**Background**

A supplier of classroom and hobby robotics needs a small robot arm that its customers build themselves. Pupils learn joints, leverage and motion programming on it, then take it apart for the next class. The kit uses five of the supplier's serial servos. The maker is a small injection-moulding firm with its own toolroom.

**Goals**

- Stand loose on a desk and pick up 20 g as far as 110 mm in front of its base.
- Turn at least 120° to each side.
- Grip things up to 35 mm wide.
- Let the owner add two more turning axes later without buying new links.
- Hold an optional battery of 60 × 27 × 20 mm, changed without tools.
- Go together and come apart with a screwdriver.

**Constraints**

- 3,000 kits a year, at a middle price: cost matters, but so does repeated rebuilding.
- Base no larger than 120 × 190 mm on the desk; whole arm at most 600 g.
- Supply: 6 V, 2 A (12 W) mains adapter with a 5.5 × 2.1 mm plug.
- Servo, fixed: case 26 × 32.5 × 26 mm, about 26 g; four M2 holes on a 22 mm square in both faces; output shaft on one face and a 6 mm idler shaft on the other, midway between two of the holes. It turns 270°, stalls at 0.53 N m and runs at 300°/s on 6 V. Count on half of stall for holding.
- Servo leads, fixed: flat three-wire leads of 120, 160 and 200 mm with 1 A plugs. Each servo has two sockets.
- Dry indoor use.
- Moulds should open in two halves; side-moving cores only where nothing else works. There is no assembly line, so pieces are packed loose.

The designer's answer:

### What 20 g on a loose base really asks

The hard requirement is standing loose, not lifting 20 g. I put the shoulder 124 mm above the desk, with links of 72 mm to the elbow, 117 mm to the wrist and 96.5 mm to the driven jaw's pivot. I size the pick at 145 mm from the turning axis, with the hand leaning slightly outward.

- **Shoulder, picking:** forearm, hand, jaws and load are about 202 g, centred some 110 mm out. 0.202 × 9.81 × 0.11 = 0.22 N m, under the 0.265 N m holding limit.
- **Tipping:** with only joint bases as feet, standing out from the floor's ends, the base (278 g) would balance about 77 mm behind their front edge, and the arm's axis would stand 14.5 mm behind it. (0.278 × 0.077 + 0.282 × 0.0145) × 9.81 = 0.25 N m: the kit would tip just beyond its working load. So two foot plates, which cost a mould, set the front feet 20 mm further forward and all four 10 mm further outward. The base then weighs 295 g and balances 96 mm behind the front edge: (0.295 × 0.096 + 0.282 × 0.0345) × 9.81 = 0.37 N m forward, 0.577 × 9.81 × 0.0595 = 0.34 N m sideways.
- **Arm level, fully loaded:** about 0.47 N m. That is below stall but far over the holding limit, and possible only with the base held down. Pupils will try it loose, so the board refuses poses, and moves through poses, that ask any joint for more than 0.265 N m: above the pick's 0.22, below the 0.34 at which the kit tips. It works the torque out from the commanded angles, with 20 g in the jaws.

The masses are estimates, to be weighed.

### Layout choices

| Question | Chosen | Alternative | Why it loses |
|---|---|---|---|
| What is the link? | Servo cases, joined by small frames | A 2 mm nylon cradle round each servo | About 8 g each; three on the arm raise the level-arm torque from 0.47 to 0.51 N m, almost stall |
| How is a pitch joint held? | A fork on both shafts | One horn on the output shaft | Side moments fall on the servo's own bushes, whose rating we lack |
| Where does the arm stand? | Front edge of the deck | Middle of the deck | The 39 mm servo seat leaves about 41 mm at each end of a 122 mm deck; the controller case needs 80 mm |
| How is tipping limited? | Feet set out, short working reach | Ballast for the level arm | Even on the foot plates, (0.47 − 0.34) / (9.81 × 0.0595) = 0.22 kg on the centre line, as the arm turns both ways, which breaks the 600 g limit |
| How do the jaws close? | Both, geared together | One moving, one fixed | The moving jaw pushes a loose object across the desk before it grips |

### One square block joins everything

The servo's 22 mm hole square becomes the kit's common pattern. A joint base, 29 mm square and 6 mm thick, has four M2 holes on that square and takes M2.6 screws in its four sides. Seventeen of them serve as corners, link joints and jaw tips: 51,000 a year from one mould. Each side screw lies in two slots, one cored from each face, so the mould needs no side cores.

The threads are in a separate spider of unfilled nylon pressed into the joint base. It is tougher under repeated screwing than the glass-filled block, and can be replaced. Prongs on the arms, posts and jaws are wedged by their screws astride the block's tapered webs, which takes out the play.

### Forks, and the one joint without a fork

At the shoulder, elbow and wrist a drive arm grips the serrated shaft and an idler arm runs on the other. If the base servo stalls while the level arm is blocked, the fork carries 0.53 / 0.0306 = 17 N on each arm.

The turning joint cannot have a fork. Its horn runs in an acetal ring with 0.3 mm of play, and the joint base stands 0.15 mm above the ring, so that tightening the horn screw cannot clamp them. Under load the shaft tilts about 0.8° before the joint base touches the ring. If the arm is blocked and the shoulder stalls at 0.53 N m, the ring then carries 0.53 / 0.0105 = 50 N.

### Places for two later axes

Two hollow dummy cases copy the servo's faces and shafts, one in the forearm and one along the hand. A real servo can replace either without new links. It will weigh more, so the working reach shrinks. The board must then count its weight and angle, or the pose limit reads too low.

### Torque, joint by joint

| Axis | Needs | Servo gives: hold / stall |
|---|---|---|
| Turning | 0.0116 kg m² × 20 rad/s² = 0.23 N m, arm level | 0.265 / 0.53 N m |
| Shoulder | 0.22 N m picking; 0.47 level | same |
| Elbow | 0.21 N m picking; 0.31 with the forearm level | same |
| Wrist | 0.11 N m with the hand level | same |
| Gripper | 0.05 N m for about 0.5 N at each tip | same |

### Jaws that trap what they hold

The idle jaw turns about a tail corner of the gripper servo, 24.6 mm from the shaft. Toothed sectors of module 0.82, cut from a thirty-tooth circle, couple the jaws 1:1. Shut, they meet at their tips. Their faces become parallel at a 41 mm gap, so the converging tips push a narrower round object inward, not out. At the holding limit each tip presses with 0.265 / (2 × 0.0466) = 2.8 N.

### Base and battery

Floor and deck are two panels each, 46 mm apart, round a battery box and four posts. A foot plate under each end of the floor carries two feet. It has two rows of screw holes, 20 mm apart, so that one shape serves front and rear. A sprung hook holds the hatch at each end of the box. The hook pockets take the upper part of the box and leave about 66 × 30 × 22 mm below. The pack is tipped in over the open hatch.

### Pieces, materials and processes

All these pieces are injection moulded except the board. At 3,000 kits the repeated pieces run from 6,000 to 51,000 a year and the single ones to 3,000. Whether that pays for moulds for 30 shapes is still to be worked out.

| Family | Material | What the process asks |
|---|---|---|
| Joint bases, arms, horns, frames, posts, servo seats, dummy cases, jaws | PA6-GF30 | Draft; parting at a flat face or at mid-thickness; teeth and serrations moulded in |
| Nut spiders | PA6 | Side cores for the crossing screw holes |
| Lead guides | PA6 | Legs and pegs in one mould half |
| Turning ring, jaw washers and bushes | Acetal | Gates on a flat where a stub would rub |
| Panels, foot plates, controller case | ABS | Honeycomb or ribs instead of thick walls; side cores for the case hinge |
| Battery box, hatches, lock ring | PC | Windows that let cores form the lugs; side cores for edge holes |
| Control board | FR4 | Etched and drilled, 35 × 30 mm; connectors soldered through its holes |

Bought in: servos, leads, connectors, slide switch, DC jack and thread-forming screws.

### One lead chain

The board feeds the base servo, and each servo feeds the next: 120, 160, 120, 200 and 160 mm. The second lead crosses the turning joint. It has 107 mm free, against an estimated need of 65 mm at the worst end of travel. The third coils in the 24 mm gap between the upper arm's two servos. Four guides hold the second and fourth leads against the fork arms. Picking draws about 0.95 A through the first 1 A plug, an estimate. Starts and stalls exceed it, so programs must not dwell in a stall. Pupils write those programs, so the board cuts the servo port's supply when the current stays above 1 A for half a second, and leaves it off until the kit is switched off and on. That is about twice the 5.24 / 20 = 0.26 s in which the turning axis reaches full speed. The current sensor and transistor for it sit on the board and, like its other chips, aren't drawn. So that no allowed pose trips it, the board also refuses poses that ask the arm's joints together for more than 0.53 N m. With the grip's 0.05 and an estimated 1.7 A for each N m, that is 0.58 × 1.7 = 0.99 A; the pick asks about 0.5 N m of the joints. That 1% of room hangs on an estimate, so whether picking and starts still run under the cut-out has to be tested; if not, starts must be slower or the arm lighter, as a joint limit below the pick's 0.5 N m would cost the 110 mm reach.

### Building and servicing

1. Press the spiders into the joint bases; where a base sits on a horn, drive the horn's four screws first, as the spider covers them.
2. Build the battery box, then the floor with its foot plates, deck and posts.
3. Fit the controller and turning joint.
4. Build upper arm, forearm and hand separately, with shafts at neutral.
5. Close each fork round its servo.
6. Lay the leads and turn the base to both ends to check the slack.

Opening one fork and unplugging the lead that crosses it frees a link. Two screws release the controller cover.

### Check against the brief

| Target | Verdict |
|---|---|
| 20 g, 110 mm in front, loose | At rest, met by calculation: 110 mm, 0.22 against 0.37 N m forward and 0.34 N m sideways. Not shown for quick starts and stops: the shoulder's 0.53 N m at stall exceeds both, so the board must ramp its moves; to be tested |
| 120° each way | Met: 135° |
| 35 mm grip | Met: faces parallel at 41 mm |
| Two later axes | Places provided; reach with them to be tested |
| Battery, no tools | Space met; loading and hook force to be tested; no battery lead is included |
| Screwdriver only | Met, with some 160 kit screws |
| Repeated rebuilding | Not shown: spiders can be replaced, but horns, panels, case and servos hold threads of their own. How many rebuilds these last is to be tested; any that strip early need inserts or, in horns and servos, spare parts |
| 120 × 190 mm | Met: 119 × 185 mm |
| 600 g | Not sure yet: 557 g by estimate with the foot plates, which leaves 43 g, or 7%; to be weighed, and if over, the case walls must be thinned |
| 6 V, 2 A; 1 A plugs | Picking: 0.95 A by estimate, to be tested. Starts and stalls: plug rating missed for up to half a second, up to the supply's 2 A; open until the plug's maker allows that, or the board must limit the current to 1 A at once |
| Few side cores | Met: spiders, box side plates and case halves only |
| Middle price | Not costed; moulds, pieces and bought parts to be priced before release |

These weak spots stay open until the supplier answers. The arm sags when switched off or when the 1 A cut-out acts, as the servos have no brakes; if a class can't have that, it needs springs or brakes. The 0.8° of tilt moves the tips of a stretched arm by about 5 mm; if that is too much, the turning ring must be made taller. The only position sensing is inside the servos.

### What holds up the release

The foot plates and the pose limit keep the kit from tipping at rest, ramped moves must do so in motion, and the 1 A cut-out spares the first plug long overloads. Only the plates are drawn; the rest still needs its board program and circuit. No kit goes to a class before all four are in and tested.

design.py (build123d, millimetres) builds the pieces and their assembly, and ends with product, the parts list, where each made piece names the folder of its shop programs. Its other words: bodies: what moves as one, the first standing still; joins: how the copies of a body hold; joints: a tree, each at 0 in the pose drawn; after: joints that move first; holds_by: the pair that keeps a setting, or hand, or load; stops: copies that meet at the end of a range; couples: gears, screws, belts and cables; cables: drawn only; order: each copy with the way it comes from, and how far; show: about six seconds of the product at work; limbs: a latch, tab or flap that bends as part of its piece; yearly: how many are made in a year; spec: the ratings, loads, sizes and flows of such a product; drives: what moves each axis; tools: tool points with their payload. Part 1 of 2:

FILE: design.py
"""Five-servo desktop arm kit: moulded frames that screw to five bus servos."""
import functools
import math
from collections import defaultdict

from build123d import *


# ---- Moulding and screws
DRAFT, LOW_DRAFT = 1.0, 0.6
M2_PILOT, M2_CLEAR, M2_WELL = 1.7, 2.2, 4.0
M26_PILOT, M26_CLEAR, M26_WELL = 2.2, 2.8, 5.4
M3_PILOT, M3_CLEAR, M3_WELL = 2.5, 3.2, 6.4
PEG_D, PEG_LENGTH = 1.6, 1.5
LEAD_IN = 0.3  # chamfer of bores, pockets, pegs and shaft ends
PRESS = 0.09  # interference that keeps a piece in until its screws or wedges hold it
HEAD_SINK = 0.5  # gives an M2 screw two diameters of thread

# ---- Servo: shaft along z, nose toward +y, sockets on the +x flank
GRID = 22.0
PITCH = GRID / 2
SERVO_HALF, SERVO_TAIL, SERVO_NOSE, NOSE_HALF = 13.0, 24.0, 8.5, 8.5
SERVO_SEAMS = (-6.5, 1.5)
BOSS_D, BOSS_TOP = 13.5, 14.0
SHAFT_D, SHAFT_TOP, IDLER_TOP = 6.0, 17.0, 16.6
SERRATIONS, SERRATION_DEPTH = 18, 0.3  # count
JOURNAL_FOOT = 10.0
SOCKET_Y, SOCKET_Z, SOCKET_SUNK = (-8.5, -15.5), -7.8, 2.0
TICKS, TICK_STEP, TICK_R = 7, 22.5, (9.8, 12.6)  # angle marks round the output shaft
NOSE_HOLES = [(PITCH, 0), (-PITCH, 0)]
TAIL_HOLES = [(PITCH, -GRID), (-PITCH, -GRID)]
SERVO_HOLES = NOSE_HOLES + TAIL_HOLES
SQUARE = [(PITCH, PITCH), (-PITCH, PITCH), (-PITCH, -PITCH), (PITCH, -PITCH)]

# ---- Joint base and its nut spider: flat face up, pockets down
JOINT_HALF, JOINT_T = 14.5, 6.0
JOINT_FACE = JOINT_T / 2
JOINT_EDGE = [(14.5, 3.2), (13.0, 4.6), (10.3, 4.9), (9.9, 6.6), (14.5, 8.6), (14.5, 12.3)]
WEB_REACH, WEB_ROOT, WEB_T, WEB_TAPER = 13.7, 9.5, 1.4, 8  # the web is a wedge, WEB_T thick at its edge
PRONG_LENGTH, PRONG_GRIP = 3.0, 0.04  # the foot screw spreads each prong by so much
CORNER_NUT_AF, CORNER_FLOOR = 4.2, 1.0
SIDE_NUT_IN, SIDE_NUT_OUT, SIDE_NUT_WIDTH, SIDE_FLOOR = 7.2, 12.4, 5.4, 2.1
SIDE_SLOT = 10.4
SPIDER_FOOT, SPIDER_TOP, SPIDER_RING, STEM = -JOINT_FACE, -1.5, (4.1, 5.3), 1.4
TIP_ROOM = 6.0  # radius to which a side screw may reach
HORN_SEAT, CENTRE_SEAT = 1.8, 1.4

# ---- Horns and fork arms, at their heights over the servo's middle
HORN_D, HORN_CIRCLE, HORN_UNDER, HORN_FACE = 16.5, 12.0, 15.1, 18.0
HORN_BOSS_D, HORN_BOSS_H, HUB_D, HUB_FOOT = 7.6, 0.6, 9.6, 14.3
HORN_FLAT = 7.75  # a flat on the drive horn's rim keeps the gate's stub off the bearing ring
IDLER_BORE, IDLER_SHOULDER = 6.2, IDLER_TOP - 0.2
IDLER_WELL, IDLER_STEP, ARM_HUB_D = 10.0, 17.4, 12.0
ARM = 24.5
ARM_INNER, ARM_OUTER, ARM_HEAD, ARM_WAIST, ARM_FOOT, ARM_EDGE = 15.3, 19.5, 7.5, 6.6, 7.7, 1.3
ARM_SEAT, ARM_SHAFT_SEAT = 17.2, 18.0
GUIDE_AT, GUIDE_LEGS = 15.2, [(4.0, 4.2), (-4.0, 4.2), (-4.0, -4.2), (4.0, -4.2)]
GUIDE_GAP, GUIDE_TOP, GUIDE_BOSS = 2.0, 3.2, 5.3

# ---- Frames on the servo's faces
FRAME_T, FRAME_HALF = 2.0, 13.4
FRAME_FACE, BAND_FACE = SERVO_HALF + FRAME_T, JOINT_HALF + FRAME_T
FRAME_REACH, BAND = 9.5, (4.3, 2.3)  # servo holes to side screw; the band before and beyond that screw
FLAT_LENGTH, FLAT_HALF, FLAT_LIP = 54.0, 14.7, 2.3
FLAT_SPACINGS, FLAT_SPACING = (16, 22, 28, 34, 40), 28
SPACER_H, SPACER_HALF, SPACER_NOSE, SPACER_TAIL = 7.5, 14.0, 3.0, 36.0
SPACER_SEAT, SPACER_FLOOR = 4.5, 2.6
SPACER_PILOTS = [(x, y - PITCH) for x, y in SERVO_HOLES]
SUPPORT_H, SUPPORT_HALF, SUPPORT_SKIRT = 4.5, 13.3, 3.5
SUPPORT_BORE, SUPPORT_LEDGE = 22.0, 2.0
RING_PLAY, RING_FLAT = 0.3, 10.5  # the bearing ring's clearance on the horn, and its flat, which leaves room for the gate's stub
RING_END_PLAY = 0.15  # under the joint base, so that the horn screw can't clamp it to the ring
DUMMY_BODY, DUMMY_WALL, DUMMY_POST, DUMMY_SEAT, DUMMY_ROOF = 11.0, 1.5, 4.6, 2.0, 12.0

# ---- Gripper: the idle jaw turns about a tail hole of the servo
JAW_CENTRES = math.hypot(PITCH, GRID)
JAW_TEETH, JAW_BACKLASH, PRESSURE_ANGLE = 30, 0.08, 20
JAW_MODULE = JAW_CENTRES / JAW_TEETH
JAW_T, JAW_BACK, JAW_PAD, JAW_TIP = 2.0, 13.3, (33.0, 11.0), 41.0
JAW_SEAT, JAW_SINK = 0.8, 1.2  # recesses for the horn and the tip screw
JAW_INNER = HORN_FACE - JAW_SEAT
JAW_BOSS = JAW_INNER - JOINT_HALF
JAW_SHUT, JAW_OPENS, JAW_HOLE_PHASE = 24.3, 60, 22.5
JAW_SQUEEZE = 2  # degrees that the servo is sent past shut, to take up the play and pinch thin work
BUSH_D, BUSH_FLANGE_D, BUSH_FLANGE_T, BUSH_SEAT = 6.1, 7.4, 0.9, 1.0
BUSH_FLAT = 3.2  # a flat on the flange keeps the gate's stub off the free horn
JAW_CLOCKING = 10  # serrations from the shaft's origin mark to the horn, so that the jaws are shut at the servo's neutral

# ---- Base
PANEL_HALF, PANEL_LENGTH, PANEL_T, PANEL_SKIN, PANEL_SINK = 50.0, 61.0, 3.0, 1.5, 1.0
PANEL_ROW, PANEL_COLUMNS = 57.0, {11.0: 3, 24.0: 4, 46.0: 5}  # outer row; holes in each column
PANEL_HOLES = [(s * x, PANEL_ROW - k * PITCH) for x, n in PANEL_COLUMNS.items() for k in range(n) for s in (1, -1)]
CASE_FIXINGS, FIXING_BOSS, FIXING_H = [(s * 20.0, t * 7.0) for t in (1, -1) for s in (1, -1)], 4.4, 1.0
CELL, RIB = 11.7, 1.0
PANEL_OPENING, PANEL_RECESS = 11.4, 19.0
CORNER = (35.0, PANEL_ROW - PITCH)  # middle of a corner joint base
FOOT_HALF, FOOT_DEPTH, FOOT_SKIN, FOOT_RIB, FOOT_WIDTH, FOOT_RELIEF = 59.5, 50.0, 2.0, 1.5, 15.0, 1.0
FOOT_ROWS, FOOT_SCREWS = (45.5, 25.5), (46.0, 24.0, -24.0, -46.0)  # from the plate's outer edge to the row used in front and at the rear; screws in a row
CLEAR_HEIGHT = 46.0
FLOOR_TOP = JOINT_T + PANEL_T
DECK_UNDER = FLOOR_TOP + CLEAR_HEIGHT
DECK_TOP = DECK_UNDER + PANEL_T
POST_HALF, POST_SCREWS, POST_BORE, POST_RING = 13.0, (12.0, -28.0), 15.5, 12.8

# ---- Battery box
BOX_HALF_HEIGHT, BOX_CORNER, BOX_CROWN, BOX_INSIDE, BOX_T = CLEAR_HEIGHT / 2, 37.0, 41.0, 15.3, 2.5
BOX_ARC = (BOX_HALF_HEIGHT**2 + (BOX_CROWN - BOX_CORNER) ** 2) / (2 * (BOX_CROWN - BOX_CORNER))
SIDE_HALF, SIDE_T, SIDE_SKIN, SIDE_PILOT, BOX_SCREW_X = 33.3, 5.0, 2.0, 4.8, 21.0
BOX_SCREWS = [(s * BOX_SCREW_X, t * (BOX_HALF_HEIGHT - SIDE_T / 2)) for s in (1, -1) for t in (1, -1)]
COLLAR_D, COLLAR_BORE, LUG_R, LUG_WIDTH, LUG_UNDER, COLLAR_TOP = 18.0, 14.5, 11.0, 4.6, 4.2, 5.7
STUD_R, STUD_D, LOCK_RING_D = 15.0, 3.0, 28.0
CABLE_HOOK, SIDE_HOLE_X, SIDE_NOTCH = 15.5, 23.0, (9.0, 2.4)
WEDGE = (2.0, 0.3)  # length and rise
HINGE_PIN, HINGE_PIN_D, KNUCKLE_D, HATCH_T, HATCH_NOTCH = (35.6, -19.3), 2.4, 4.2, 2.0, 15.0
HATCH_OPENS = 85
LID = BOX_HALF_HEIGHT - SIDE_T  # underside of the box's top
CATCH, BARB, CATCH_PLAY = (28.0, 31.4), 0.9, 0.15  # the slot in the box's top, and how far the barbs stand in it
HOOK_ROOT, HOOK_KNEE, HOOK_SLOPE, HOOK_T, HOOK_HALF = 19.0, 30.0, 20, 1.2, 6.0
HOOK_TOP = LID - 0.6
LIP_HALF, LIP_AT, LIP_H = 3.8, (39.7, 41.2), 1.4
POCKET_FLOOR, POCKET_WALL = (6.0, 10.2), 1.4  # at the face and at the hook's root

# ---- Controller case, from the top of the deck
CASE_HALF, CASE_FRONT, CASE_REAR, COVER_REAR, CASE_WALL = 45.5, -19.0, 58.0, 61.5, 2.0
SEAM, CROWN, CROWN_R, SHOULDER_R = 13.0, 32.0, 115.0, 7.0
SCOOP_AT, SCOOP_R, SCOOP_BLEND = (84.5, -18.5), 49.0, 2.6
LOCKS, LOCK_WELL, LOCK_FLOOR = [(28.3, -11.7), (-28.3, -11.7)], 8.0, 1.0
V_RIBS, V_APEX, V_TOP = (7.0, 38.3), 38.0, 33.5
STAR_Y, STAR_TOP = 38.3, 34.0
KNUCKLE_Y, KNUCKLE_R, KNUCKLES = 66.5, 3.3, (16.0, 22.0, 22.2, 26.2)
SWITCH_HALF, SWITCH_Z, SWITCH_TRAVEL = 11.5, (6.0, 21.5), 5.0
SWITCH_SCREWS = [(14.5, -12.5), (-14.5, -12.5)]
FRONT_NOTCH_X, SIDE_SLOT_Y = 21.5, 37.0
TAB_T = 1.2
JACK_X, JACK_WIDTH, JACK_FOOT = 8.0, 10.0, 3.0
PC_X, PC_WIDTH, PC_FOOT = -9.0, 8.0, 9.0
PC_SCREWS = [(PC_X - 7, 51.0), (PC_X + 7, 51.0)]

# ---- Control board
BOARD, BOARD_T, BOARD_AT = (35.0, 30.0), 1.6, (0.0, 30.0, 6.0)
BOARD_HOLES = [(s * 14.5, t * 12.0) for s in (1, -1) for t in (1, -1)]
ZH_PITCH, VH_PITCH, PORT_STEP = 1.5, 3.96, 4.5
PORTS = [(s * 13.2, (k - 1.5) * PORT_STEP, 0) for s in (-1, 1) for k in range(4)] + [((k - 1.5) * PORT_STEP, 10.8, 90) for k in range(4)]
POWER_PORT = (0.0, -9.8)
SERVO_PORT, PC_PORT = 0, 3
PLUG, PLUG_FLANGE, SOCKET_H, POWER_SOCKET_H, POWER_PLUG_H = (5.0, 2.4, 3.5), 1.2, 4.5, 3.2, 13.3
ZH_OFFSET, VH_BODY, VH_OFFSET = 0.45, (7.9, 6.8), 1.4  # JST ZH and VH: the pins stand off the housing's middle

BASE_AXIS_Y = -PANEL_ROW - PITCH
UPPER_ARM_LEAN, FOREARM_LEAN, HAND_LEAN = 38.3, 9.5, -88.5
UPPER_ARM = 2 * GRID + FLAT_SPACING
FOREARM = 3 * ARM + 2 * JOINT_T + FRAME_REACH + GRID


# ======== Features that many pieces share
def polar(radius, angle):
    return radius * math.cos(math.radians(angle)), radius * math.sin(math.radians(angle))


def turned(spot, angle):
    return tuple(Vector(spot).rotate(Axis.Z, angle))[:2]


def ring_of(radius, count, start=0.0):
    return [polar(radius, start + 360 * k / count) for k in range(count)]


def both_sides(points):
    """A half outline and its mirror image about the y axis."""
    return points + [(-p[0], *p[1:]) for p in reversed(points)]


def outline(points):
    """A closed outline through (x, y), or (x, y, corner radius)."""
    with BuildSketch() as shape:
        with BuildLine():
            Polyline(*[p[:2] for p in points], close=True)
        make_face()
        for x, y, radius in [p for p in points if len(p) == 3]:
            fillet(shape.vertices().sort_by_distance((x, y, 0))[0], radius)
    return shape.sketch


def panes(width, height, points=((0, 0),), radius=0.0):
    with BuildSketch() as shape:
        with Locations(*points):
            RectangleRounded(width, height, radius) if radius else Rectangle(width, height)
    return shape.sketch


def discs(diameter, points=((0, 0),)):
    with BuildSketch() as shape:
        with Locations(*points):
            Circle(diameter / 2)
    return shape.sketch


def pad(sketch, z0, z1, draft_angle=0.0, mode=Mode.ADD):
    """Extrudes a sketch from z0 to z1; with draft it narrows toward z1."""
    solids = [Solid.extrude(Pos(0, 0, z0) * face, (0, 0, z1 - z0)) for face in sketch.faces()]
    if draft_angle:
        neutral = Plane((0, 0, z0), z_dir=(0, 0, z1 - z0))
        solids = [s.draft([f for f in s.faces() if abs(f.normal_at().Z) < 0.5], neutral, draft_angle) for s in solids]
    return add(solids, mode=mode)


def pocket(sketch, z0, z1, draft_angle=0.0):
    pad(sketch, z0, z1, draft_angle, Mode.SUBTRACT)


def holes(diameter, points, z0, z1, draft_angle=0.0):
    pocket(discs(diameter, points), z0, z1, draft_angle)


def along(plane, sketch, start, end, mode=Mode.ADD):
    """Extrudes a sketch that lies in an upright plane."""
    extrude(plane.offset(start) * sketch, amount=end - start, dir=plane.z_dir, mode=mode)


def lead_in(diameter, z, way, size=LEAD_IN):
    """Chamfers the mouth of a central bore that opens at z, upward (1) or downward (-1)."""
    pocket(discs(diameter + 2 * size), z, z - way * size, 45)


def pegs(points):
    """Locating pegs under z = 0, with chamfered tips."""
    pad(discs(PEG_D, points), 0, LEAD_IN - PEG_LENGTH)
    pad(discs(PEG_D, points), LEAD_IN - PEG_LENGTH, -PEG_LENGTH, 45)


def rise(length, angle):
    return length * math.tan(math.radians(angle))


def serration():
    """The servo's serrated output shaft."""
    return outline([polar(SHAFT_D / 2 - SERRATION_DEPTH * (k % 2), 180 * k / SERRATIONS) for k in range(2 * SERRATIONS)])


def serrated_shaft():
    """The end of an output shaft, with its lead-in."""
    with BuildPart() as shaft:
        pad(serration(), BOSS_TOP, SHAFT_TOP)
        pad(discs(SHAFT_D + 2 * (SHAFT_TOP - BOSS_TOP) - 2 * SERRATION_DEPTH - 0.1), BOSS_TOP, SHAFT_TOP, 45, Mode.INTERSECT)
    return shaft.part


def cross(span, width, blend):
    """Two diagonal bars with blended corners."""
    tip, corner = polar(span, 45)[0], width / math.sqrt(2)
    bar = [(corner, 0, blend), (tip + corner / 2, tip - corner / 2), (tip - corner / 2, tip + corner / 2)]
    return outline([(*turned(p[:2], a), *p[2:]) for a in (0, 90, 180, 270) for p in bar])


def web_half(reach):
    """Half the thickness of a joint base's web, so far from the middle."""
    return WEB_T / 2 + rise(WEB_REACH - reach, WEB_TAPER)


def prongs(half_height=2.8):
    """Four teeth under z = 0 that key into the notches of a joint base. The foot screw wedges them astride its webs, without play."""
    gap = outline(both_sides([(web_half(JOINT_HALF + z) - PRONG_GRIP, z) for z in (0, -PRONG_LENGTH)]))
    with BuildPart() as teeth:
        for side in (1, -1):
            tooth = outline([(side * x, z) for x, z in [(3.35, 0), (4.75, -1.5), (5.05, -PRONG_LENGTH), (6.8, -PRONG_LENGTH), (7.4, 0)]])
            along(Plane.XZ, tooth, -half_height, half_height)
        along(Plane.YZ, gap, -JOINT_HALF, JOINT_HALF, Mode.SUBTRACT)
    return teeth.part


# ======== Joint base, nuts, horns
def corner_nuts(grow=0.0):
    with BuildSketch() as shape:
        with PolarLocations(math.hypot(PITCH, PITCH), 4, 45):
            RegularPolygon((CORNER_NUT_AF + grow) / 2, 6, major_radius=False, rotation=30)
    return shape.sketch


def radial_bars(inner, outer, width, start=0):
    with BuildSketch() as shape:
        with PolarLocations((inner + outer) / 2, 4, start):
            Rectangle(outer - inner, width)
    return shape.sketch


def make_joint_base():
    side = [(x, -y) for x, y in reversed(JOINT_EDGE)] + JOINT_EDGE
    star = outline([turned(p, a) for a in (0, 90, 180, 270) for p in side])
    web = outline([(reach, s * web_half(reach)) for reach, s in [(WEB_ROOT, 1), (WEB_REACH, 1), (WEB_REACH, -1), (WEB_ROOT, -1)]])
    under, ring_seat = -JOINT_FACE, 2 * SPIDER_RING[1] - PRESS
    with BuildPart() as piece:
        pad(star, 0, JOINT_FACE, LOW_DRAFT)
        pad(star, 0, under, LOW_DRAFT)
        for angle in (0, 90, 180, 270):
            along(Plane.YZ.rotated((0, 0, angle)), web, -9, 9)
        # Seats of the nut spider, with their lead-ins
        pocket(corner_nuts(), under, CORNER_FLOOR, DRAFT)
        pocket(radial_bars(SIDE_NUT_IN, SIDE_NUT_OUT, SIDE_NUT_WIDTH), under, SIDE_FLOOR, DRAFT)
        pocket(discs(ring_seat) + radial_bars(4, 14.5, STEM + 0.2, 45) + radial_bars(4, 7, STEM + 0.2), under, SPIDER_TOP)
        side_mouths = radial_bars(SIDE_NUT_IN - LEAD_IN, SIDE_NUT_OUT + LEAD_IN, SIDE_NUT_WIDTH + 2 * LEAD_IN)
        pocket(corner_nuts(2 * LEAD_IN) + side_mouths + discs(ring_seat + 2 * LEAD_IN), under, under + 2 * LEAD_IN, 45)
        # Each side screw lies in two slots, one from each face, so that the mould needs no slides
        pocket(radial_bars(TIP_ROOM, SIDE_NUT_IN + 1, M26_CLEAR), under, M26_CLEAR / 2, DRAFT)
        slot = outline([(1.5, JOINT_FACE), (1.35, -1.4, 1.2), (-1.35, -1.4, 1.2), (-1.5, JOINT_FACE)])
        for angle in (0, 90, 180, 270):
            along(Plane.YZ.rotated((0, 0, angle)), slot, SIDE_SLOT, JOINT_HALF + 1, Mode.SUBTRACT)
        holes(M2_CLEAR, SQUARE, CORNER_FLOOR, JOINT_FACE)
        # Horn seat
        holes(M2_WELL, ring_of(HORN_CIRCLE / 2, 4, 45), under, HORN_SEAT, DRAFT / 2)
        holes(M2_CLEAR, ring_of(HORN_CIRCLE / 2, 4, 45), HORN_SEAT, JOINT_FACE)
        pocket(discs(M3_WELL), SPIDER_TOP, CENTRE_SEAT)
        pocket(discs(M3_CLEAR), CENTRE_SEAT, JOINT_FACE)
        pocket(discs(HORN_BOSS_D + 0.2), JOINT_FACE, JOINT_FACE - HORN_BOSS_H)
    return piece.part


def nut_spider(with_corners):
    with BuildPart() as piece:
        pad(radial_bars(SIDE_NUT_IN - PRESS / 2, SIDE_NUT_OUT + PRESS / 2, SIDE_NUT_WIDTH + PRESS), SPIDER_FOOT, SIDE_FLOOR, DRAFT)
        if with_corners:
            pad(corner_nuts(PRESS), SPIDER_FOOT, CORNER_FLOOR, DRAFT)
        chamfer([edge for lobe in piece.solids() for edge in lobe.edges().group_by(Axis.Z)[-1]], LEAD_IN)
        pad(discs(2 * SPIDER_RING[1]) + radial_bars(5, SIDE_NUT_IN + 0.5, STEM) - discs(2 * SPIDER_RING[0]), SPIDER_FOOT, SPIDER_TOP)
        for plane in (Plane.YZ, Plane.XZ):
            along(plane, discs(M26_PILOT), -JOINT_HALF, JOINT_HALF, Mode.SUBTRACT)
        if with_corners:
            pad(radial_bars(5, 14, STEM, 45), SPIDER_FOOT, SPIDER_TOP)
            holes(M2_PILOT, SQUARE, SPIDER_FOOT, CORNER_FLOOR)
    return piece.part


def make_joint_nut():
    return nut_spider(True)


def make_joint_nut_short():
    """The spider where screw heads lie in the corner pockets."""
    return nut_spider(False)


def make_drive_horn():
    with BuildPart() as piece:
        pad(discs(HORN_D) - panes(2, HORN_D, [(HORN_FLAT + 1, 0)]), HORN_UNDER, HORN_FACE)
        pad(discs(HUB_D), HORN_UNDER, HUB_FOOT)
        pad(discs(HORN_BOSS_D), HORN_FACE, HORN_FACE + HORN_BOSS_H)
        chamfer(piece.edges().group_by(Axis.Z)[-1], 0.3)
        pocket(serration(), HUB_FOOT, SHAFT_TOP)
        lead_in(SHAFT_D - 0.2, HUB_FOOT, -1, 0.35)
        pocket(discs(M3_CLEAR), SHAFT_TOP, HORN_FACE + HORN_BOSS_H)
        holes(M2_PILOT, ring_of(HORN_CIRCLE / 2, 8), HORN_UNDER, HORN_FACE)
    return piece.part


def make_free_horn():
    with BuildPart() as piece:
        pad(discs(HORN_D), HORN_UNDER, HORN_FACE)
        pad(discs(HUB_D), HORN_UNDER, BOSS_TOP + 0.2)
        pocket(discs(IDLER_BORE), BOSS_TOP, IDLER_SHOULDER)
        lead_in(IDLER_BORE, BOSS_TOP + 0.2, -1)
        pocket(discs(HORN_BOSS_D), IDLER_SHOULDER, HORN_FACE)
        holes(M2_PILOT, ring_of(HORN_CIRCLE / 2, 8), HORN_UNDER, HORN_FACE)
    return piece.part


# ======== Fork arms
@functools.cache
def arm_blank():
    """Shaft at the origin, foot toward +y."""
    end = ARM + JOINT_FACE
    with BuildSketch() as plan:
        with BuildLine():
            RadiusArc((0, -ARM_HEAD), polar(ARM_HEAD, 15), -ARM_HEAD)
            FilletPolyline(polar(ARM_HEAD, 15), (ARM_WAIST, 4.34), (ARM_WAIST, 17), (ARM_FOOT, 21.5), (ARM_FOOT, end - 2), radius=8)
            RadiusArc((ARM_FOOT, end - 2), (ARM_FOOT - 2, end), -2)
            Line((ARM_FOOT - 2, end), (0, end))
            mirror(about=Plane.YZ)
        make_face()
    with BuildPart() as piece:
        pad(plan.sketch, ARM_INNER, ARM_OUTER, DRAFT)
        chamfer(piece.edges().group_by(Axis.Z)[-1], ARM_EDGE)
        pad(plan.sketch & panes(20, JOINT_T + 2, [(0, ARM + 1)]), ARM_INNER, JOINT_HALF)
        add(Pos(0, ARM, JOINT_HALF) * prongs(2.4))
        pad(discs(ARM_HUB_D), ARM_INNER, HUB_FOOT)
        pocket(panes(4, 12.5, [(0, 13.5)], 1), ARM_INNER, ARM_INNER + 2)
        pocket(panes(M26_WELL, 2 * M26_WELL, [(0, ARM + M26_WELL / 2)], 2.6), ARM_OUTER, ARM_SEAT)
        holes(M26_CLEAR, [(0, ARM)], JOINT_HALF, ARM_SEAT)
        holes(M2_PILOT, [(x, GUIDE_AT + y) for x, y in GUIDE_LEGS], ARM_INNER, ARM_OUTER)
        holes(1.2, [(0, GUIDE_AT)], ARM_OUTER, ARM_OUTER - 0.6)
    return piece.part


def make_drive_arm():
    with BuildPart() as piece:
        add(arm_blank())
        pocket(serration(), HUB_FOOT, SHAFT_TOP)
        lead_in(SHAFT_D - 0.2, HUB_FOOT, -1, 0.35)
        pocket(discs(M3_CLEAR), SHAFT_TOP, ARM_OUTER)
        pocket(discs(M3_WELL), ARM_OUTER, ARM_SHAFT_SEAT)
    return piece.part


def make_idler_arm():
    with BuildPart() as piece:
        add(arm_blank())
        pocket(discs(IDLER_BORE), HUB_FOOT, IDLER_SHOULDER)
        lead_in(IDLER_BORE, HUB_FOOT, -1)
        # The screw's well is stepped, so that 2 mm of wall carry the hub
        pocket(discs(IDLER_WELL), ARM_OUTER, IDLER_STEP, 3 * DRAFT)
        pocket(discs(HORN_BOSS_D), IDLER_STEP, IDLER_SHOULDER, 3 * DRAFT)
    return piece.part


def make_cable_guide():
    with BuildPart() as piece:
        pad(cross(5.8, 2.2, 2) + discs(2.8, GUIDE_LEGS[1:]) + discs(GUIDE_BOSS, GUIDE_LEGS[:1]), GUIDE_GAP, GUIDE_TOP)
        pad(discs(2.8, GUIDE_LEGS[1:]) + discs(GUIDE_BOSS, GUIDE_LEGS[:1]), GUIDE_GAP, 0, 2 * DRAFT)
        pegs(GUIDE_LEGS[1::2])
        holes(M2_CLEAR, GUIDE_LEGS[:1], 0, GUIDE_GAP)
        holes(M2_WELL - 0.3, GUIDE_LEGS[:1], GUIDE_GAP, GUIDE_TOP)
    return piece.part


# ======== Frames
def make_joint_frame_a():
    """Lies on a servo's face, over the tail holes."""
    screw = -GRID - FRAME_REACH
    with BuildPart() as piece:
        pad(outline(both_sides([(FRAME_HALF, screw + JOINT_FACE + 0.1), (FRAME_HALF, 2.7 - GRID, 2.5)])), SERVO_HALF, FRAME_FACE)
        pad(panes(2 * FRAME_HALF, sum(BAND), [(0, screw + (BAND[0] - BAND[1]) / 2)]) + discs(5.8, [(0, screw)]), JOINT_HALF, BAND_FACE)
        pad(panes(24, 1.6, [(0, -SERVO_TAIL - 0.9)]), SERVO_HALF, SERVO_HALF - 1.5)
        holes(M2_CLEAR, TAIL_HOLES, SERVO_HALF, FRAME_FACE)
        holes(M26_CLEAR, [(0, screw)], JOINT_HALF, BAND_FACE)
        holes(1.2, [(0, -GRID)], FRAME_FACE, FRAME_FACE - 0.6)
    return piece.part


def make_joint_frame_b_right():
    """Lies on a servo's face, over the two holes of one flank."""
    screw = PITCH + FRAME_REACH
    near, far = PITCH - 2.5, screw - JOINT_FACE - 0.1
    with BuildPart() as piece:
        pad(outline([(far, -FRAME_HALF), (far, FRAME_HALF), (far - 1.5, FRAME_HALF), (near, 2.5, 3), (near, -GRID - 2.7, 2.4), (PITCH + 2.3, -GRID - 2.7, 2.4)]), SERVO_HALF, FRAME_FACE)
        pad(panes(sum(BAND), 2 * FRAME_HALF, [(screw - (BAND[0] - BAND[1]) / 2, 0)]) + discs(5.8, [(screw, 0)]), JOINT_HALF, BAND_FACE)
        pad(panes(1.6, 20, [(SERVO_HALF + 0.9, -7)]), SERVO_HALF, SERVO_HALF - 1.5)
        holes(M2_CLEAR, SERVO_HOLES[::2], SERVO_HALF, FRAME_FACE)
        holes(M26_CLEAR, [(screw, 0)], JOINT_HALF, BAND_FACE)
        holes(1.2, [(PITCH, -PITCH)], FRAME_FACE, FRAME_FACE - 0.6)
    return piece.part


def make_joint_frame_b_left():
    with BuildPart() as piece:
        add(make_joint_frame_b_right())
        mirror(about=Plane.YZ, mode=Mode.REPLACE)
    return piece.part


def make_flat_frame():
    """Joins two servos tail to tail; z = 0 lies on their faces."""
    end = FLAT_LENGTH / 2
    with BuildPart() as piece:
        pad(panes(2 * FLAT_HALF, FLAT_LENGTH, radius=1), 0, FRAME_T, DRAFT)
        lip = FLAT_HALF - SERVO_HALF - 0.1
        pad(panes(lip, FLAT_LENGTH - 2, [(s * (FLAT_HALF - lip / 2), 0) for s in (1, -1)]), 0, -FLAT_LIP, DRAFT)
        pocket(panes(15, 20, [(0, end), (0, -end)], 7.4), 0, FRAME_T)
        holes(M2_CLEAR, [(s * PITCH, t * FLAT_SPACING / 2) for s in (1, -1) for t in (1, -1)], 0, FRAME_T)
        # The holes of the other spacings are blind from inside, and guide the drill that opens them
        spare = [(s * PITCH, t * d / 2) for d in FLAT_SPACINGS if d != FLAT_SPACING for s in (1, -1) for t in (1, -1)]
        holes(M2_CLEAR - 0.1, spare, 0, FRAME_T - 0.85)
        holes(M2_PILOT, [(0, 12), (0, -12)] + [(s * PITCH, t * 3) for s in (1, -1) for t in (1, -1)], 0, FRAME_T)
    return piece.part


def spacer_tray():
    """The hollow of the bottom spacer, between its bosses."""
    tray = outline(both_sides([(SPACER_HALF - 1.6, 1.6 - SPACER_TAIL), (SPACER_HALF - 1.6, -4.5)])) - discs(6.4, TAIL_HOLES) - discs(5, SPACER_PILOTS)
    return tray.faces().sort_by(SortBy.AREA)[-1]


def make_bottom_spacer():
    """Seats a servo's idler face; z = 0 stands on a panel or a joint base."""
    with BuildPart() as piece:
        pad(outline(both_sides([(SPACER_HALF, -SPACER_TAIL, 2), (SPACER_HALF, SPACER_NOSE, 2)])), SPACER_H, 0, DRAFT)
        along(Plane.YZ, outline([(-7, 0), (SPACER_NOSE, 0), (SPACER_NOSE, 4)]), -SPACER_HALF, SPACER_HALF, Mode.SUBTRACT)
        pocket(outline(both_sides([(7.3, -7.5, 2), (7.3, 6)])), 0, SPACER_H, DRAFT)
        pocket(spacer_tray(), SPACER_H, SPACER_FLOOR, DRAFT)
        holes(M2_WELL, SERVO_HOLES, 0, SPACER_SEAT, DRAFT / 2)
        holes(M2_CLEAR, SERVO_HOLES, SPACER_SEAT, SPACER_H)
        holes(M2_PILOT, SPACER_PILOTS, 0, SPACER_H)
    return piece.part


def make_supporter_b():
    """Lies on the output face and seats the ring that the joint base turns on; its skirt bears on the servo's nose."""
    with BuildSketch() as plan:
        with BuildLine():
            FilletPolyline((SUPPORT_HALF, 0), (SUPPORT_HALF, -SERVO_TAIL - 0.3), (-SUPPORT_HALF, -SERVO_TAIL - 0.3), (-SUPPORT_HALF, 0), radius=1.5)
            ThreePointArc((-SUPPORT_HALF, 0), (0, SUPPORT_HALF), (SUPPORT_HALF, 0))
        make_face()
    with BuildPart() as piece:
        pad(plan.sketch, 0, SUPPORT_H, DRAFT)
        pad(plan.sketch & panes(2 * NOSE_HALF, 6, [(0, SERVO_NOSE + 3.05)]), 0, -SUPPORT_SKIRT, DRAFT)
        pocket(panes(8, 1.4, [(0, SERVO_NOSE + 2.1)], 0.6), -SUPPORT_SKIRT, 0, DRAFT)
        pocket(discs(HORN_D + 1), 0, SUPPORT_LEDGE)
        pocket(discs(SUPPORT_BORE), SUPPORT_LEDGE, SUPPORT_H)
        lead_in(SUPPORT_BORE, SUPPORT_H, 1)
        pocket(outline(both_sides([(8, -22.5), (8, -19), (11.3, -19), (11.3, -5)])) - discs(SUPPORT_BORE + 3.6), 0, SUPPORT_H - 2)
        pegs(NOSE_HOLES)
        holes(M2_CLEAR, TAIL_HOLES, 0, SUPPORT_H)
        holes(5.6, TAIL_HOLES, SUPPORT_H, SUPPORT_H - HEAD_SINK)
    return piece.part


def make_supporter_b_spacer():
    """Plain bearing: the horn runs in its bore, and the joint base comes down on its face as the arm's moment tilts the shaft."""
    height = HORN_FACE - SERVO_HALF - SUPPORT_LEDGE - RING_END_PLAY
    with BuildPart() as piece:
        pad(discs(SUPPORT_BORE + PRESS) - panes(2, SUPPORT_BORE, [(RING_FLAT + 1, 0)]), 0, height)
        pocket(discs(HORN_D + RING_PLAY), 0, height)
        lead_in(HORN_D + RING_PLAY, height, 1)
    return piece.part


@functools.cache
def dummy_shell():
    """Half an empty servo case, from the seam at z = 0 to its face."""
    plan = outline([(0, -24.6, 50), *both_sides([(11.6, -22.6), (11.6, 0.8), (5, SERVO_NOSE, 1.5)])])
    room = offset(plan, -DUMMY_WALL, kind=Kind.INTERSECTION) - discs(DUMMY_POST + 0.4, SERVO_HOLES) - discs(6.6, [(0, -PITCH)])
    with BuildPart() as piece:
        pad(plan, 0, DUMMY_BODY, DRAFT)
        pad(discs(DUMMY_POST, SERVO_HOLES), 0, SERVO_HALF, DRAFT)
        pad(Pos(0, -PITCH) * cross(math.hypot(PITCH, PITCH), 3.4, 6.5), DUMMY_BODY, SERVO_HALF)
        pad(discs(BOSS_D), DUMMY_BODY, BOSS_TOP)
        pocket(room, 0, DUMMY_BODY - DUMMY_WALL, DRAFT)
        pocket(discs(10), DUMMY_BODY - DUMMY_WALL, DUMMY_ROOF)
        holes(1.4, [(8.6, -PITCH), (-8.6, -PITCH)], DUMMY_BODY, DUMMY_BODY - 0.6)
    return piece.part


def make_dummy_upper():
    with BuildPart() as piece:
        add(dummy_shell())
        add(serrated_shaft())
        pocket(discs(M3_PILOT), 0, SHAFT_TOP)
        holes(M2_PILOT, SERVO_HOLES, 0, SERVO_HALF)
        holes(M2_PILOT, [(0, -PITCH)], 0, 7)
        holes(M2_WELL, [(0, -PITCH)], SERVO_HALF, 8.5, DRAFT)
    return piece.part


def make_dummy_lower():
    with BuildPart() as piece:
        add(dummy_shell())
        pad(discs(SHAFT_D), BOSS_TOP, IDLER_TOP)
        chamfer(piece.edges().group_by(Axis.Z)[-1], 0.3)
        pocket(discs(M26_PILOT), 0, IDLER_TOP)
        holes(M2_PILOT, SERVO_HOLES, SERVO_HALF, 2, LOW_DRAFT)
        pegs(SERVO_HOLES)
        holes(M2_CLEAR, [(0, -PITCH)], 0, DUMMY_SEAT)
        holes(M2_WELL + 0.3, [(0, -PITCH)], SERVO_HALF, DUMMY_SEAT, LOW_DRAFT)
    return piece.part


# ======== Gripper
def jaw_plate(phase):
    """Pivot at the origin, finger along +x, its back toward +y. phase: 0 has a tooth on the line of centres when shut, 0.5 a gap."""
    pitch_r, step = JAW_CENTRES / 2, 360 / JAW_TEETH
    root_r, tip_r, base_r = pitch_r - 1.25 * JAW_MODULE, pitch_r + JAW_MODULE, pitch_r * math.cos(math.radians(PRESSURE_ANGLE))

    def half_tooth(radius):
        involute = lambda r: math.tan(a := math.acos(min(base_r / r, 1))) - a
        return step / 4 - math.degrees(JAW_BACKLASH / 4 / pitch_r + involute(radius) - involute(pitch_r))

    teeth = [JAW_SHUT - 90 + (k + phase) * step for k in range(-10, 5)]
    x, y = JAW_PAD
    with BuildSketch() as plan:
        with BuildLine():
            start = polar(root_r, teeth[0] - step + half_tooth(root_r))
            last = start
            for middle in teeth:
                rising = [polar(r, middle - half_tooth(r)) for r in (root_r, pitch_r, tip_r)]
                falling = [polar(r, middle + half_tooth(r)) for r in (tip_r, pitch_r, root_r)]
                Line(last, rising[0])
                ThreePointArc(*rising)
                Line(rising[-1], falling[0])
                ThreePointArc(*falling)
                last = falling[-1]
            Line(last, (12.2, -0.5))
            ThreePointArc((12.2, -0.5), (15.8, 5.4), (23, 8.2))
            FilletPolyline((23, 8.2), (JAW_TIP, 8.2), (JAW_TIP, JAW_BACK), (0, JAW_BACK), radius=0.8)
            RadiusArc((0, JAW_BACK), polar(JAW_BACK, teeth[0] - step + 2), -JAW_BACK)
            Line(polar(JAW_BACK, teeth[0] - step + 2), start)
        make_face()
        with Locations(JAW_PAD):
            Circle(3.7)
    with BuildPart() as piece:
        pad(plan.sketch, 0, JAW_T)
        pad(panes(15.2, 4.2, [JAW_PAD]) + discs(6, [JAW_PAD]), 0, -JAW_BOSS, DRAFT)
        add(Pos(x, y, -JAW_BOSS) * prongs(2.0))
        pocket(discs(HORN_D + 0.3), 0, JAW_SEAT)
        pocket(discs(HORN_BOSS_D + 0.2), 0, JAW_T)
        holes(M2_CLEAR, ring_of(HORN_CIRCLE / 2, 8, JAW_HOLE_PHASE), 0, JAW_T)
        holes(M2_PILOT, [(11, 10)], 0, JAW_T)
        holes(M26_CLEAR, [JAW_PAD], -JAW_BOSS, JAW_T)
        holes(M26_WELL, [JAW_PAD], JAW_T - JAW_SINK, JAW_T)
    return piece.part


def make_jaw_plate_a():
    return jaw_plate(0)


def make_jaw_plate_b():
    with BuildPart() as piece:
        add(jaw_plate(0.5))
        mirror(about=Plane.XZ, mode=Mode.REPLACE)
    return piece.part


def make_gripper_spacer():
    with BuildPart() as piece:
        pad(discs(HUB_D), 0, BOSS_TOP - SERVO_HALF)
        pocket(discs(M2_CLEAR), 0, BOSS_TOP)
    return piece.part


def make_gripper_bush():
    """Journal of the idle jaw; its flange lies over the free horn's shoulder and keeps the jaw on."""
    journal = IDLER_TOP - BOSS_TOP
    with BuildPart() as piece:
        pad(discs(BUSH_D), 0, journal)
        chamfer(piece.edges().group_by(Axis.Z)[0], LEAD_IN)
        pad(discs(BUSH_FLANGE_D) - panes(2, BUSH_FLANGE_D, [(BUSH_FLAT + 1, 0)]), journal, journal + BUSH_FLANGE_T)
        pocket(discs(M2_CLEAR), 0, BUSH_SEAT)
        pocket(discs(M2_WELL - 0.2), journal + BUSH_FLANGE_T, BUSH_SEAT, DRAFT)
    return piece.part


# ======== Base
def make_supporter_a():
    """Corner post; the ring's middle is the origin, and z = 0 lies on the joint bases."""
    top, foot = POST_SCREWS[0] + 2.8, POST_SCREWS[1] - 2.8
    screws = [(0, y) for y in POST_SCREWS]
    face = FRAME_T + 2
    with BuildPart() as piece:
        pad(outline(both_sides([(POST_HALF, foot, 0.8), (POST_HALF, top, 0.8)])), 0, FRAME_T)
        pad(discs(2 * POST_RING), FRAME_T, face, 5 * DRAFT)
        pad(panes(GRID, 1.4, [(0, -GRID)]) + discs(3.6, TAIL_HOLES), FRAME_T, FRAME_T + 0.6)
        pocket(discs(POST_BORE), face, 0, DRAFT)
        pocket(discs(22.4) - discs(18.8) - panes(8.4, 30) - panes(30, 1.4), face, FRAME_T)
        holes(M26_WELL + 0.2, screws[:1], face, FRAME_T)
        for sx, sy in [(1, 1), (-1, 1), (1, -1), (-1, -1)]:
            pocket(outline([(sx * 11.8, sy * 8.4), (sx * 11.8, sy * 13.4), (sx * 6.4, sy * 13.4)]), FRAME_T, FRAME_T - 0.8)
        add(Pos(0, POST_SCREWS[0]) * prongs())
        holes(M26_CLEAR, screws, 0, FRAME_T)
        holes(M2_PILOT, TAIL_HOLES, 0, face)
        holes(1.2, [(0, -19)], FRAME_T, FRAME_T - 0.6)
    return piece.part


def make_body_panel():
    """Smooth face up, honeycomb down; y = 0 is the edge that meets the other panel."""
    plan = outline(both_sides([(PANEL_HALF - 8, 0), (PANEL_HALF, 8, 2), (PANEL_HALF, PANEL_LENGTH, 3.5)]))
    pilots = [*CASE_FIXINGS[:2], (PITCH, PANEL_ROW - 3 * PITCH), (-PITCH, PANEL_ROW - 3 * PITCH)]
    flat, point = (CELL - RIB) / 2, 2 * PITCH / 3 - RIB * 0.6
    hexagon = outline([(0, point), (flat, point / 2), (flat, -point / 2), (0, -point), (-flat, -point / 2), (-flat, point / 2)])
    field = offset(plan, -1.5, kind=Kind.INTERSECTION) - discs(6.4, PANEL_HOLES + pilots) - discs(2 * PANEL_RECESS + 3)
    cells = [Pos((k + row % 2 / 2) * CELL, PANEL_ROW - row * PITCH) * hexagon for row in range(6) for k in range(-5, 5)]
    cells = [face for face in (field & Sketch(cells)).faces() if face.area > 10]
    with BuildPart() as piece:
        pad(plan, 0, PANEL_T, DRAFT)
        chamfer(piece.edges().group_by(Axis.Z)[-1].filter_by(lambda e: e.center().Y > 0.5), 0.5)
        pocket(Sketch(cells), 0, PANEL_T - PANEL_SKIN)
        pocket(discs(2 * PANEL_OPENING), 0, PANEL_T)
        pocket(discs(2 * PANEL_RECESS), PANEL_T, PANEL_T - PANEL_SINK)
        holes(STUD_D + 0.1, ring_of(STUD_R, 4, 45)[:2], 0, PANEL_T)
        holes(M2_CLEAR, PANEL_HOLES, 0, PANEL_T)
        holes(M2_WELL, PANEL_HOLES, PANEL_T, PANEL_T - PANEL_SINK)
        pad(discs(FIXING_BOSS, CASE_FIXINGS[:2]), 0, -FIXING_H)
        holes(M2_PILOT, pilots, -FIXING_H, PANEL_T)
    return piece.part


def make_foot_plate():
    """Sets two feet out from an end of the floor; z = 0 is the desk and y = 0 the outer edge. One row of holes serves the front, the other the rear."""
    middle = -FOOT_DEPTH / 2
    wide, deep = (2 * FOOT_HALF - FOOT_RIB) / 5, (FOOT_DEPTH - FOOT_RIB) / 3
    cells = [(k * wide, middle + n * deep) for k in range(-2, 3) for n in (-1, 0, 1)]
    with BuildPart() as piece:
        pad(panes(2 * FOOT_HALF, FOOT_DEPTH, [(0, middle)], 2), JOINT_T, 0, DRAFT)
        pocket(panes(wide - FOOT_RIB, deep - FOOT_RIB, cells), 0, JOINT_T - FOOT_SKIN, DRAFT)
        # Between the two feet the ribs stay clear of the desk
        pocket(panes(2 * (FOOT_HALF - FOOT_WIDTH), FOOT_DEPTH + 10, [(0, middle)]), 0, FOOT_RELIEF, DRAFT)
        holes(M2_CLEAR, [(x, -row) for row in FOOT_ROWS for x in FOOT_SCREWS], 0, JOINT_T)
    return piece.part


def lug_windows():
    return radial_bars(COLLAR_BORE / 2, LUG_R + 0.6, LUG_WIDTH + 0.8) - discs(COLLAR_D - 0.5)


def bayonet_collar(under):
    """Collar with four lugs and four studs on the face z = 0; the windows let the mould form the lugs."""
    pad(discs(COLLAR_D), 0, COLLAR_TOP, LOW_DRAFT)
    pocket(lug_windows(), under, LUG_UNDER, DRAFT)
    pad(radial_bars(COLLAR_BORE / 2 + 0.5, LUG_R, LUG_WIDTH) & discs(2 * LUG_R - 0.1), LUG_UNDER, COLLAR_TOP)
    pocket(discs(COLLAR_BORE), under, COLLAR_TOP, DRAFT)
    studs, top = ring_of(STUD_R, 4, 45), PANEL_T - PANEL_SINK
    pad(discs(STUD_D, studs), 0, top - LEAD_IN)
    pad(discs(STUD_D, studs), top - LEAD_IN, top, 45)


def make_battery_box_plate():
    """Front or back wall of the battery box, outer face at z = 0."""
    with BuildSketch() as plan:
        Rectangle(2 * BOX_CROWN + 2, 2 * BOX_HALF_HEIGHT)
        with Locations((BOX_CROWN - BOX_ARC, 0)):
            Circle(BOX_ARC, mode=Mode.INTERSECT)
        with Locations((BOX_ARC - BOX_CROWN, 0)):
            Circle(BOX_ARC, mode=Mode.INTERSECT)
    with BuildSketch() as slots:
        with BuildLine():
            arc = CenterArc((0, 0), 26, -14, 28)
        SlotArc(arc, 2.4)
        mirror(about=Plane.YZ)
    with BuildPart() as piece:
        pad(plan.sketch, 0, -BOX_T)
        bayonet_collar(-BOX_T)
        pocket(slots.sketch, 0, -BOX_T)
        # Cable hooks: a tongue in each of two windows
        for side in (1, -1):
            pocket(panes(11, 4.4, [(0, side * CABLE_HOOK)], 1) - panes(9, 1.6, [(side * 2, side * CABLE_HOOK)], 0.7), 0, -BOX_T)
        holes(M2_CLEAR, BOX_SCREWS, 0, -BOX_T)
        holes(M2_WELL - 0.2, BOX_SCREWS, 0, -HEAD_SINK)
        holes(HINGE_PIN_D + 0.25, [(s * HINGE_PIN[0], HINGE_PIN[1]) for s in (1, -1)], 0, -BOX_T)
    return piece.part


def make_battery_side_plate():
    """Top or bottom of the battery box, outer face at z = 0."""
    bosses = [(s * BOX_SCREW_X, t * (BOX_INSIDE - 2)) for s in (1, -1) for t in (1, -1)]
    with BuildPart() as piece:
        pad(panes(2 * SIDE_HALF, 2 * BOX_INSIDE), 0, -SIDE_T, LOW_DRAFT)
        pocket(panes(2 * CATCH[0] - 3.2, 2 * BOX_INSIDE - 3.2) - panes(4.8, 7, bosses), -SIDE_T, -SIDE_SKIN, DRAFT)
        pocket(panes(6.6, 5.6, [(s * (SIDE_HALF - 4.9), t * 10.9) for s in (1, -1) for t in (1, -1)], 0.8), -SIDE_T, -SIDE_SKIN, DRAFT)
        pocket(panes(SIDE_NOTCH[0], 2 * SIDE_NOTCH[1], [(0, BOX_INSIDE), (0, -BOX_INSIDE)]), -SIDE_T, 0, DRAFT)
        holes(M2_CLEAR, [(SIDE_HOLE_X, 0), (-SIDE_HOLE_X, 0)], -SIDE_SKIN, 0)
        # At each end a slot for the hatch's barbs, and a chamfer that leads them in
        pocket(panes(CATCH[1] - CATCH[0], 13, [(s * sum(CATCH) / 2, 0) for s in (1, -1)]), -SIDE_T, 0, DRAFT)
        for side in (1, -1):
            along(Plane.XZ, outline([(side * (SIDE_HALF - 0.9), -SIDE_T), (side * (SIDE_HALF + 0.5), -SIDE_T), (side * (SIDE_HALF + 0.5), 0.8 - SIDE_T)]), -6.5, 6.5, Mode.SUBTRACT)
        bayonet_collar(-SIDE_SKIN)
        pad(discs(FIXING_BOSS + 3, CASE_FIXINGS), -SIDE_SKIN, -SIDE_SKIN - FIXING_H)
        holes(FIXING_BOSS + 0.4, CASE_FIXINGS, 0, -FIXING_H - 0.1)
        for side in (1, -1):
            along(Plane.XZ, discs(M2_PILOT, [(s * BOX_SCREW_X, -SIDE_T / 2) for s in (1, -1)]), side * (BOX_INSIDE - SIDE_PILOT), side * BOX_INSIDE, Mode.SUBTRACT)
    return piece.part


def hatch_arc(depth):
    """The hatch's curved face, seen from the side, so far under the ends of the box plates."""
    return discs(2 * (BOX_ARC - depth), [(0, BOX_CROWN - BOX_ARC)])


def on_hook(z, under=0.0):
    """A point (y, z) of the hook's upper face, or so far under it. It falls toward its root, to pass under the box's top as the hatch swings."""
    return HOOK_TOP + rise(z - HOOK_KNEE, HOOK_SLOPE if z < HOOK_KNEE else DRAFT) - under, z


def hook_strip(half):
    """The outline from above of the hook or its lip, which narrow outward."""
    with BuildPart() as strip:
        pad(panes(2 * half, 2 * BOX_HALF_HEIGHT, [(0, LID)]), HOOK_ROOT - 0.5, LIP_AT[1], DRAFT)
    return strip.part


def hatch_pocket(profile, wall=0.0):
    """The pocket that the hook stands in, or its outside, to that profile from the side; it narrows inward."""
    with BuildPart() as body:
        along(Plane.YZ, profile, -HATCH_NOTCH, HATCH_NOTCH)
        pad(panes(HATCH_NOTCH + 2 * wall, 2 * BOX_HALF_HEIGHT, [(0, LID)]), BOX_CROWN + 1, HOOK_ROOT - 2, DRAFT, Mode.INTERSECT)
    return body.part


def hatch_room():
    return hatch_pocket(outline([(POCKET_FLOOR[0], BOX_CROWN + 1), (POCKET_FLOOR[1], HOOK_ROOT, 0.6), (BOX_HALF_HEIGHT, HOOK_ROOT), (BOX_HALF_HEIGHT, BOX_CROWN + 1)]))


def hatch_hook():
    """A leaf that points outward, with a barb at each side and a pull lip between them. A push from inside lifts it into its slot;
    3 N down on the lip free it, at 1.1% of strain, and the same finger draws the hatch open."""
    start, back, tip = HOOK_ROOT - 0.5, CATCH[1] - CATCH_PLAY, LID + BARB
    crest, foot = back - rise(BARB, HOOK_SLOPE), back + rise(LID - HOOK_TOP, HOOK_SLOPE)
    leaf = [on_hook(HOOK_KNEE, HOOK_T), on_hook(start, HOOK_T), on_hook(start)]
    barb = [on_hook(crest - 5), (tip, crest - 0.5), (tip, crest), on_hook(foot), on_hook(foot, HOOK_T)]
    lip = [on_hook(HOOK_KNEE), on_hook(LIP_AT[0]), (*on_hook(LIP_AT[0], -LIP_H), 0.3), (*on_hook(LIP_AT[1], -LIP_H), 0.6), (*on_hook(LIP_AT[1], HOOK_T), 0.4)]
    with BuildPart() as barbs:
        along(Plane.YZ, outline(leaf + barb), -HATCH_NOTCH, HATCH_NOTCH)
        add(hook_strip(HOOK_HALF), mode=Mode.INTERSECT)
        add(hook_strip(LIP_HALF), mode=Mode.SUBTRACT)
    with BuildPart() as hook:
        along(Plane.YZ, outline(leaf + lip), -HATCH_NOTCH, HATCH_NOTCH)
        add(hook_strip(LIP_HALF), mode=Mode.INTERSECT)
        add(barbs.part)
    return hook.part

def make_battery_hatch():
    """Outward is +z and up is +y; it swings down on two pins, and a sprung hook in a stiff pocket holds it shut."""
    half, (pin_z, pin_y), end = BOX_INSIDE - 0.3, HINGE_PIN, HOOK_ROOT - POCKET_WALL
    span = outline([(pin_y, 30), (BOX_HALF_HEIGHT - 1, 30), (BOX_HALF_HEIGHT - 1, 45), (pin_y, 45)])
    housing = outline([(POCKET_FLOOR[0] - POCKET_WALL, BOX_CROWN + 1), (POCKET_FLOOR[1] - POCKET_WALL + 0.2, end, 1.5), (*on_hook(end), 0.6), on_hook(HOOK_KNEE), on_hook(BOX_CROWN + 1)])
    housing, room, hook = hatch_pocket(housing & hatch_arc(0.3 + HATCH_T / 2), POCKET_WALL), hatch_room(), hatch_hook()
    with BuildPart() as piece:
        along(Plane.YZ, discs(HINGE_PIN_D, [(pin_y, pin_z)]), -half - BOX_T, half + BOX_T)
        chamfer(piece.edges().filter_by(GeomType.CIRCLE), LEAD_IN)
        along(Plane.YZ, (hatch_arc(0.3) - hatch_arc(0.3 + HATCH_T)) & span, -half, half)
        along(Plane.YZ, discs(KNUCKLE_D, [(pin_y, pin_z)]), 0.2 - half, half - 0.2)
        add(housing)
        add(room, mode=Mode.SUBTRACT)
        add(hook)
        # Stops against the box's top
        pad(panes(4, 1.6, [(s * 11.5, LID + 1.8) for s in (1, -1)]), 36.8, SIDE_HALF + 0.05, DRAFT)
        # A line across the face, and two dimples at the hinge
        along(Plane.YZ, discs(0.8, [(0, BOX_CROWN - 0.2)]), -half, half, Mode.SUBTRACT)
        holes(1.6, [(s * 11, pin_y + 4) for s in (1, -1)], BOX_CROWN, 38.3)
    return piece.part


def make_lock_ring():
    """Bayonet ring that draws the floor panels against the battery box."""
    foot = PANEL_T - PANEL_SINK
    with BuildPart() as piece:
        pad(discs(LOCK_RING_D) - discs(6, ring_of(LOCK_RING_D / 2 + 2, 8, 22.5)), foot, COLLAR_TOP, DRAFT)
        pocket(discs(2 * LUG_R + 0.8), COLLAR_TOP, LUG_UNDER, DRAFT)
        pocket(radial_bars(8, 12, LUG_WIDTH + 1.2, 45) & discs(2 * LUG_R + 0.4), LUG_UNDER, foot, DRAFT)
        pocket(discs(COLLAR_D - 2 * foot * math.tan(math.radians(LOW_DRAFT)) - PRESS), foot, LUG_UNDER)
        # Self-locking wedges take up the play under the lugs
        start = -LUG_WIDTH / 2 - 0.05
        wedge = outline([(start, LUG_UNDER), (start - WEDGE[0], LUG_UNDER), (start - WEDGE[0], LUG_UNDER + WEDGE[1])])
        for angle in (0, 90, 180, 270):
            along(Plane.YZ.rotated((0, 0, angle)), wedge, COLLAR_D / 2 + 0.3, LUG_R + 0.5)
    return piece.part


# ======== Controller case
def scoops(inset):
    return discs(2 * (SCOOP_R + inset), [SCOOP_AT, (-SCOOP_AT[0], SCOOP_AT[1])])


def by_scoop(spot):
    return math.dist((abs(spot.X), spot.Y), SCOOP_AT) < SCOOP_R + 1


def tray_body(inset):
    """The outside of the case's base, or the room inside it."""
    with BuildSketch() as plan:
        add(outline(both_sides([(CASE_HALF - inset, CASE_FRONT + inset), (CASE_HALF - inset, CASE_REAR - inset, 3 - inset / 2)])) - scoops(inset))
        if not inset:
            fillet(plan.vertices().filter_by(by_scoop), SCOOP_BLEND)
    with BuildPart() as body:
        pad(plan.sketch, SEAM, inset, DRAFT)
        chamfer(body.edges().group_by(Axis.Z)[0], 2.2 - 0.6 * inset)
    return body.part


def wall_notch(plane, middle, width, floor, start, end, radius=1.0):
    """A notch from the seam down (or up) to floor, through a wall."""
    rim = SEAM + math.copysign(0.1, SEAM - floor)
    flare = abs(SEAM - floor) * 0.03
    corners = [(middle - width / 2 - flare, rim), (middle - width / 2, floor, radius), (middle + width / 2, floor, radius), (middle + width / 2 + flare, rim)]
    along(plane, outline(corners), start, end, Mode.SUBTRACT)


FRONT = Plane((0, 0, 0), x_dir=(1, 0, 0), z_dir=(0, -1, 0))  # x across, z up, seen from the front


def knuckles(profile, inner, outer, bore):
    for side in (1, -1):
        along(Plane.YZ, profile + discs(2 * KNUCKLE_R, [(KNUCKLE_Y, SEAM)]) - discs(bore, [(KNUCKLE_Y, SEAM)]), side * inner, side * outer)


def make_case_base():
    board_bosses = [(BOARD_AT[0] + x, BOARD_AT[1] + y) for x, y in BOARD_HOLES]
    with BuildPart() as piece:
        add(tray_body(0))
        add(tray_body(CASE_WALL), mode=Mode.SUBTRACT)
        pocket(discs(2 * PANEL_OPENING + 1), 0, CASE_WALL)
        holes(M2_CLEAR, CASE_FIXINGS, 0, CASE_WALL)
        # Bosses: board, switch, PC socket and cover locks
        for points, top, diameter, pilot in [(board_bosses, BOARD_AT[2], 4.6, M2_PILOT), (SWITCH_SCREWS, SWITCH_Z[0], 5.4, M26_PILOT), (PC_SCREWS, PC_FOOT, 5.4, M26_PILOT), (LOCKS, SEAM, 5.8, M26_PILOT)]:
            pad(discs(diameter, points), CASE_WALL, top, DRAFT)
            holes(pilot, points, top, 1.0 if top < PC_FOOT else CASE_WALL, LOW_DRAFT)
        # Openings: switch, cable notches, side slots, DC jack and PC socket
        wall_notch(FRONT, 0, 2 * SWITCH_HALF, SWITCH_Z[0], -CASE_FRONT - 3, -CASE_FRONT + 1)
        for side in (1, -1):
            wall_notch(FRONT, side * FRONT_NOTCH_X, 9, SEAM - 2.8, -CASE_FRONT - 3, -CASE_FRONT + 1, 2.4)
            wall_notch(Plane.YZ, SIDE_SLOT_Y, 22, SEAM - 2.2, side * (CASE_HALF - 3), side * (CASE_HALF + 1))
        wall_notch(FRONT, JACK_X, JACK_WIDTH - 2, JACK_FOOT + 1, -CASE_REAR - 1, -CASE_REAR + 3, 0.5)
        wall_notch(FRONT, PC_X, PC_WIDTH + 0.2, PC_FOOT, -CASE_REAR - 1, -CASE_REAR + 3, 0.3)
        knuckles(outline([(CASE_REAR - 1, SEAM), (CASE_REAR - 1, SEAM - 4), (KNUCKLE_Y, SEAM - 3), (KNUCKLE_Y, SEAM)]), *KNUCKLES[:2], M26_PILOT)
    return piece.part
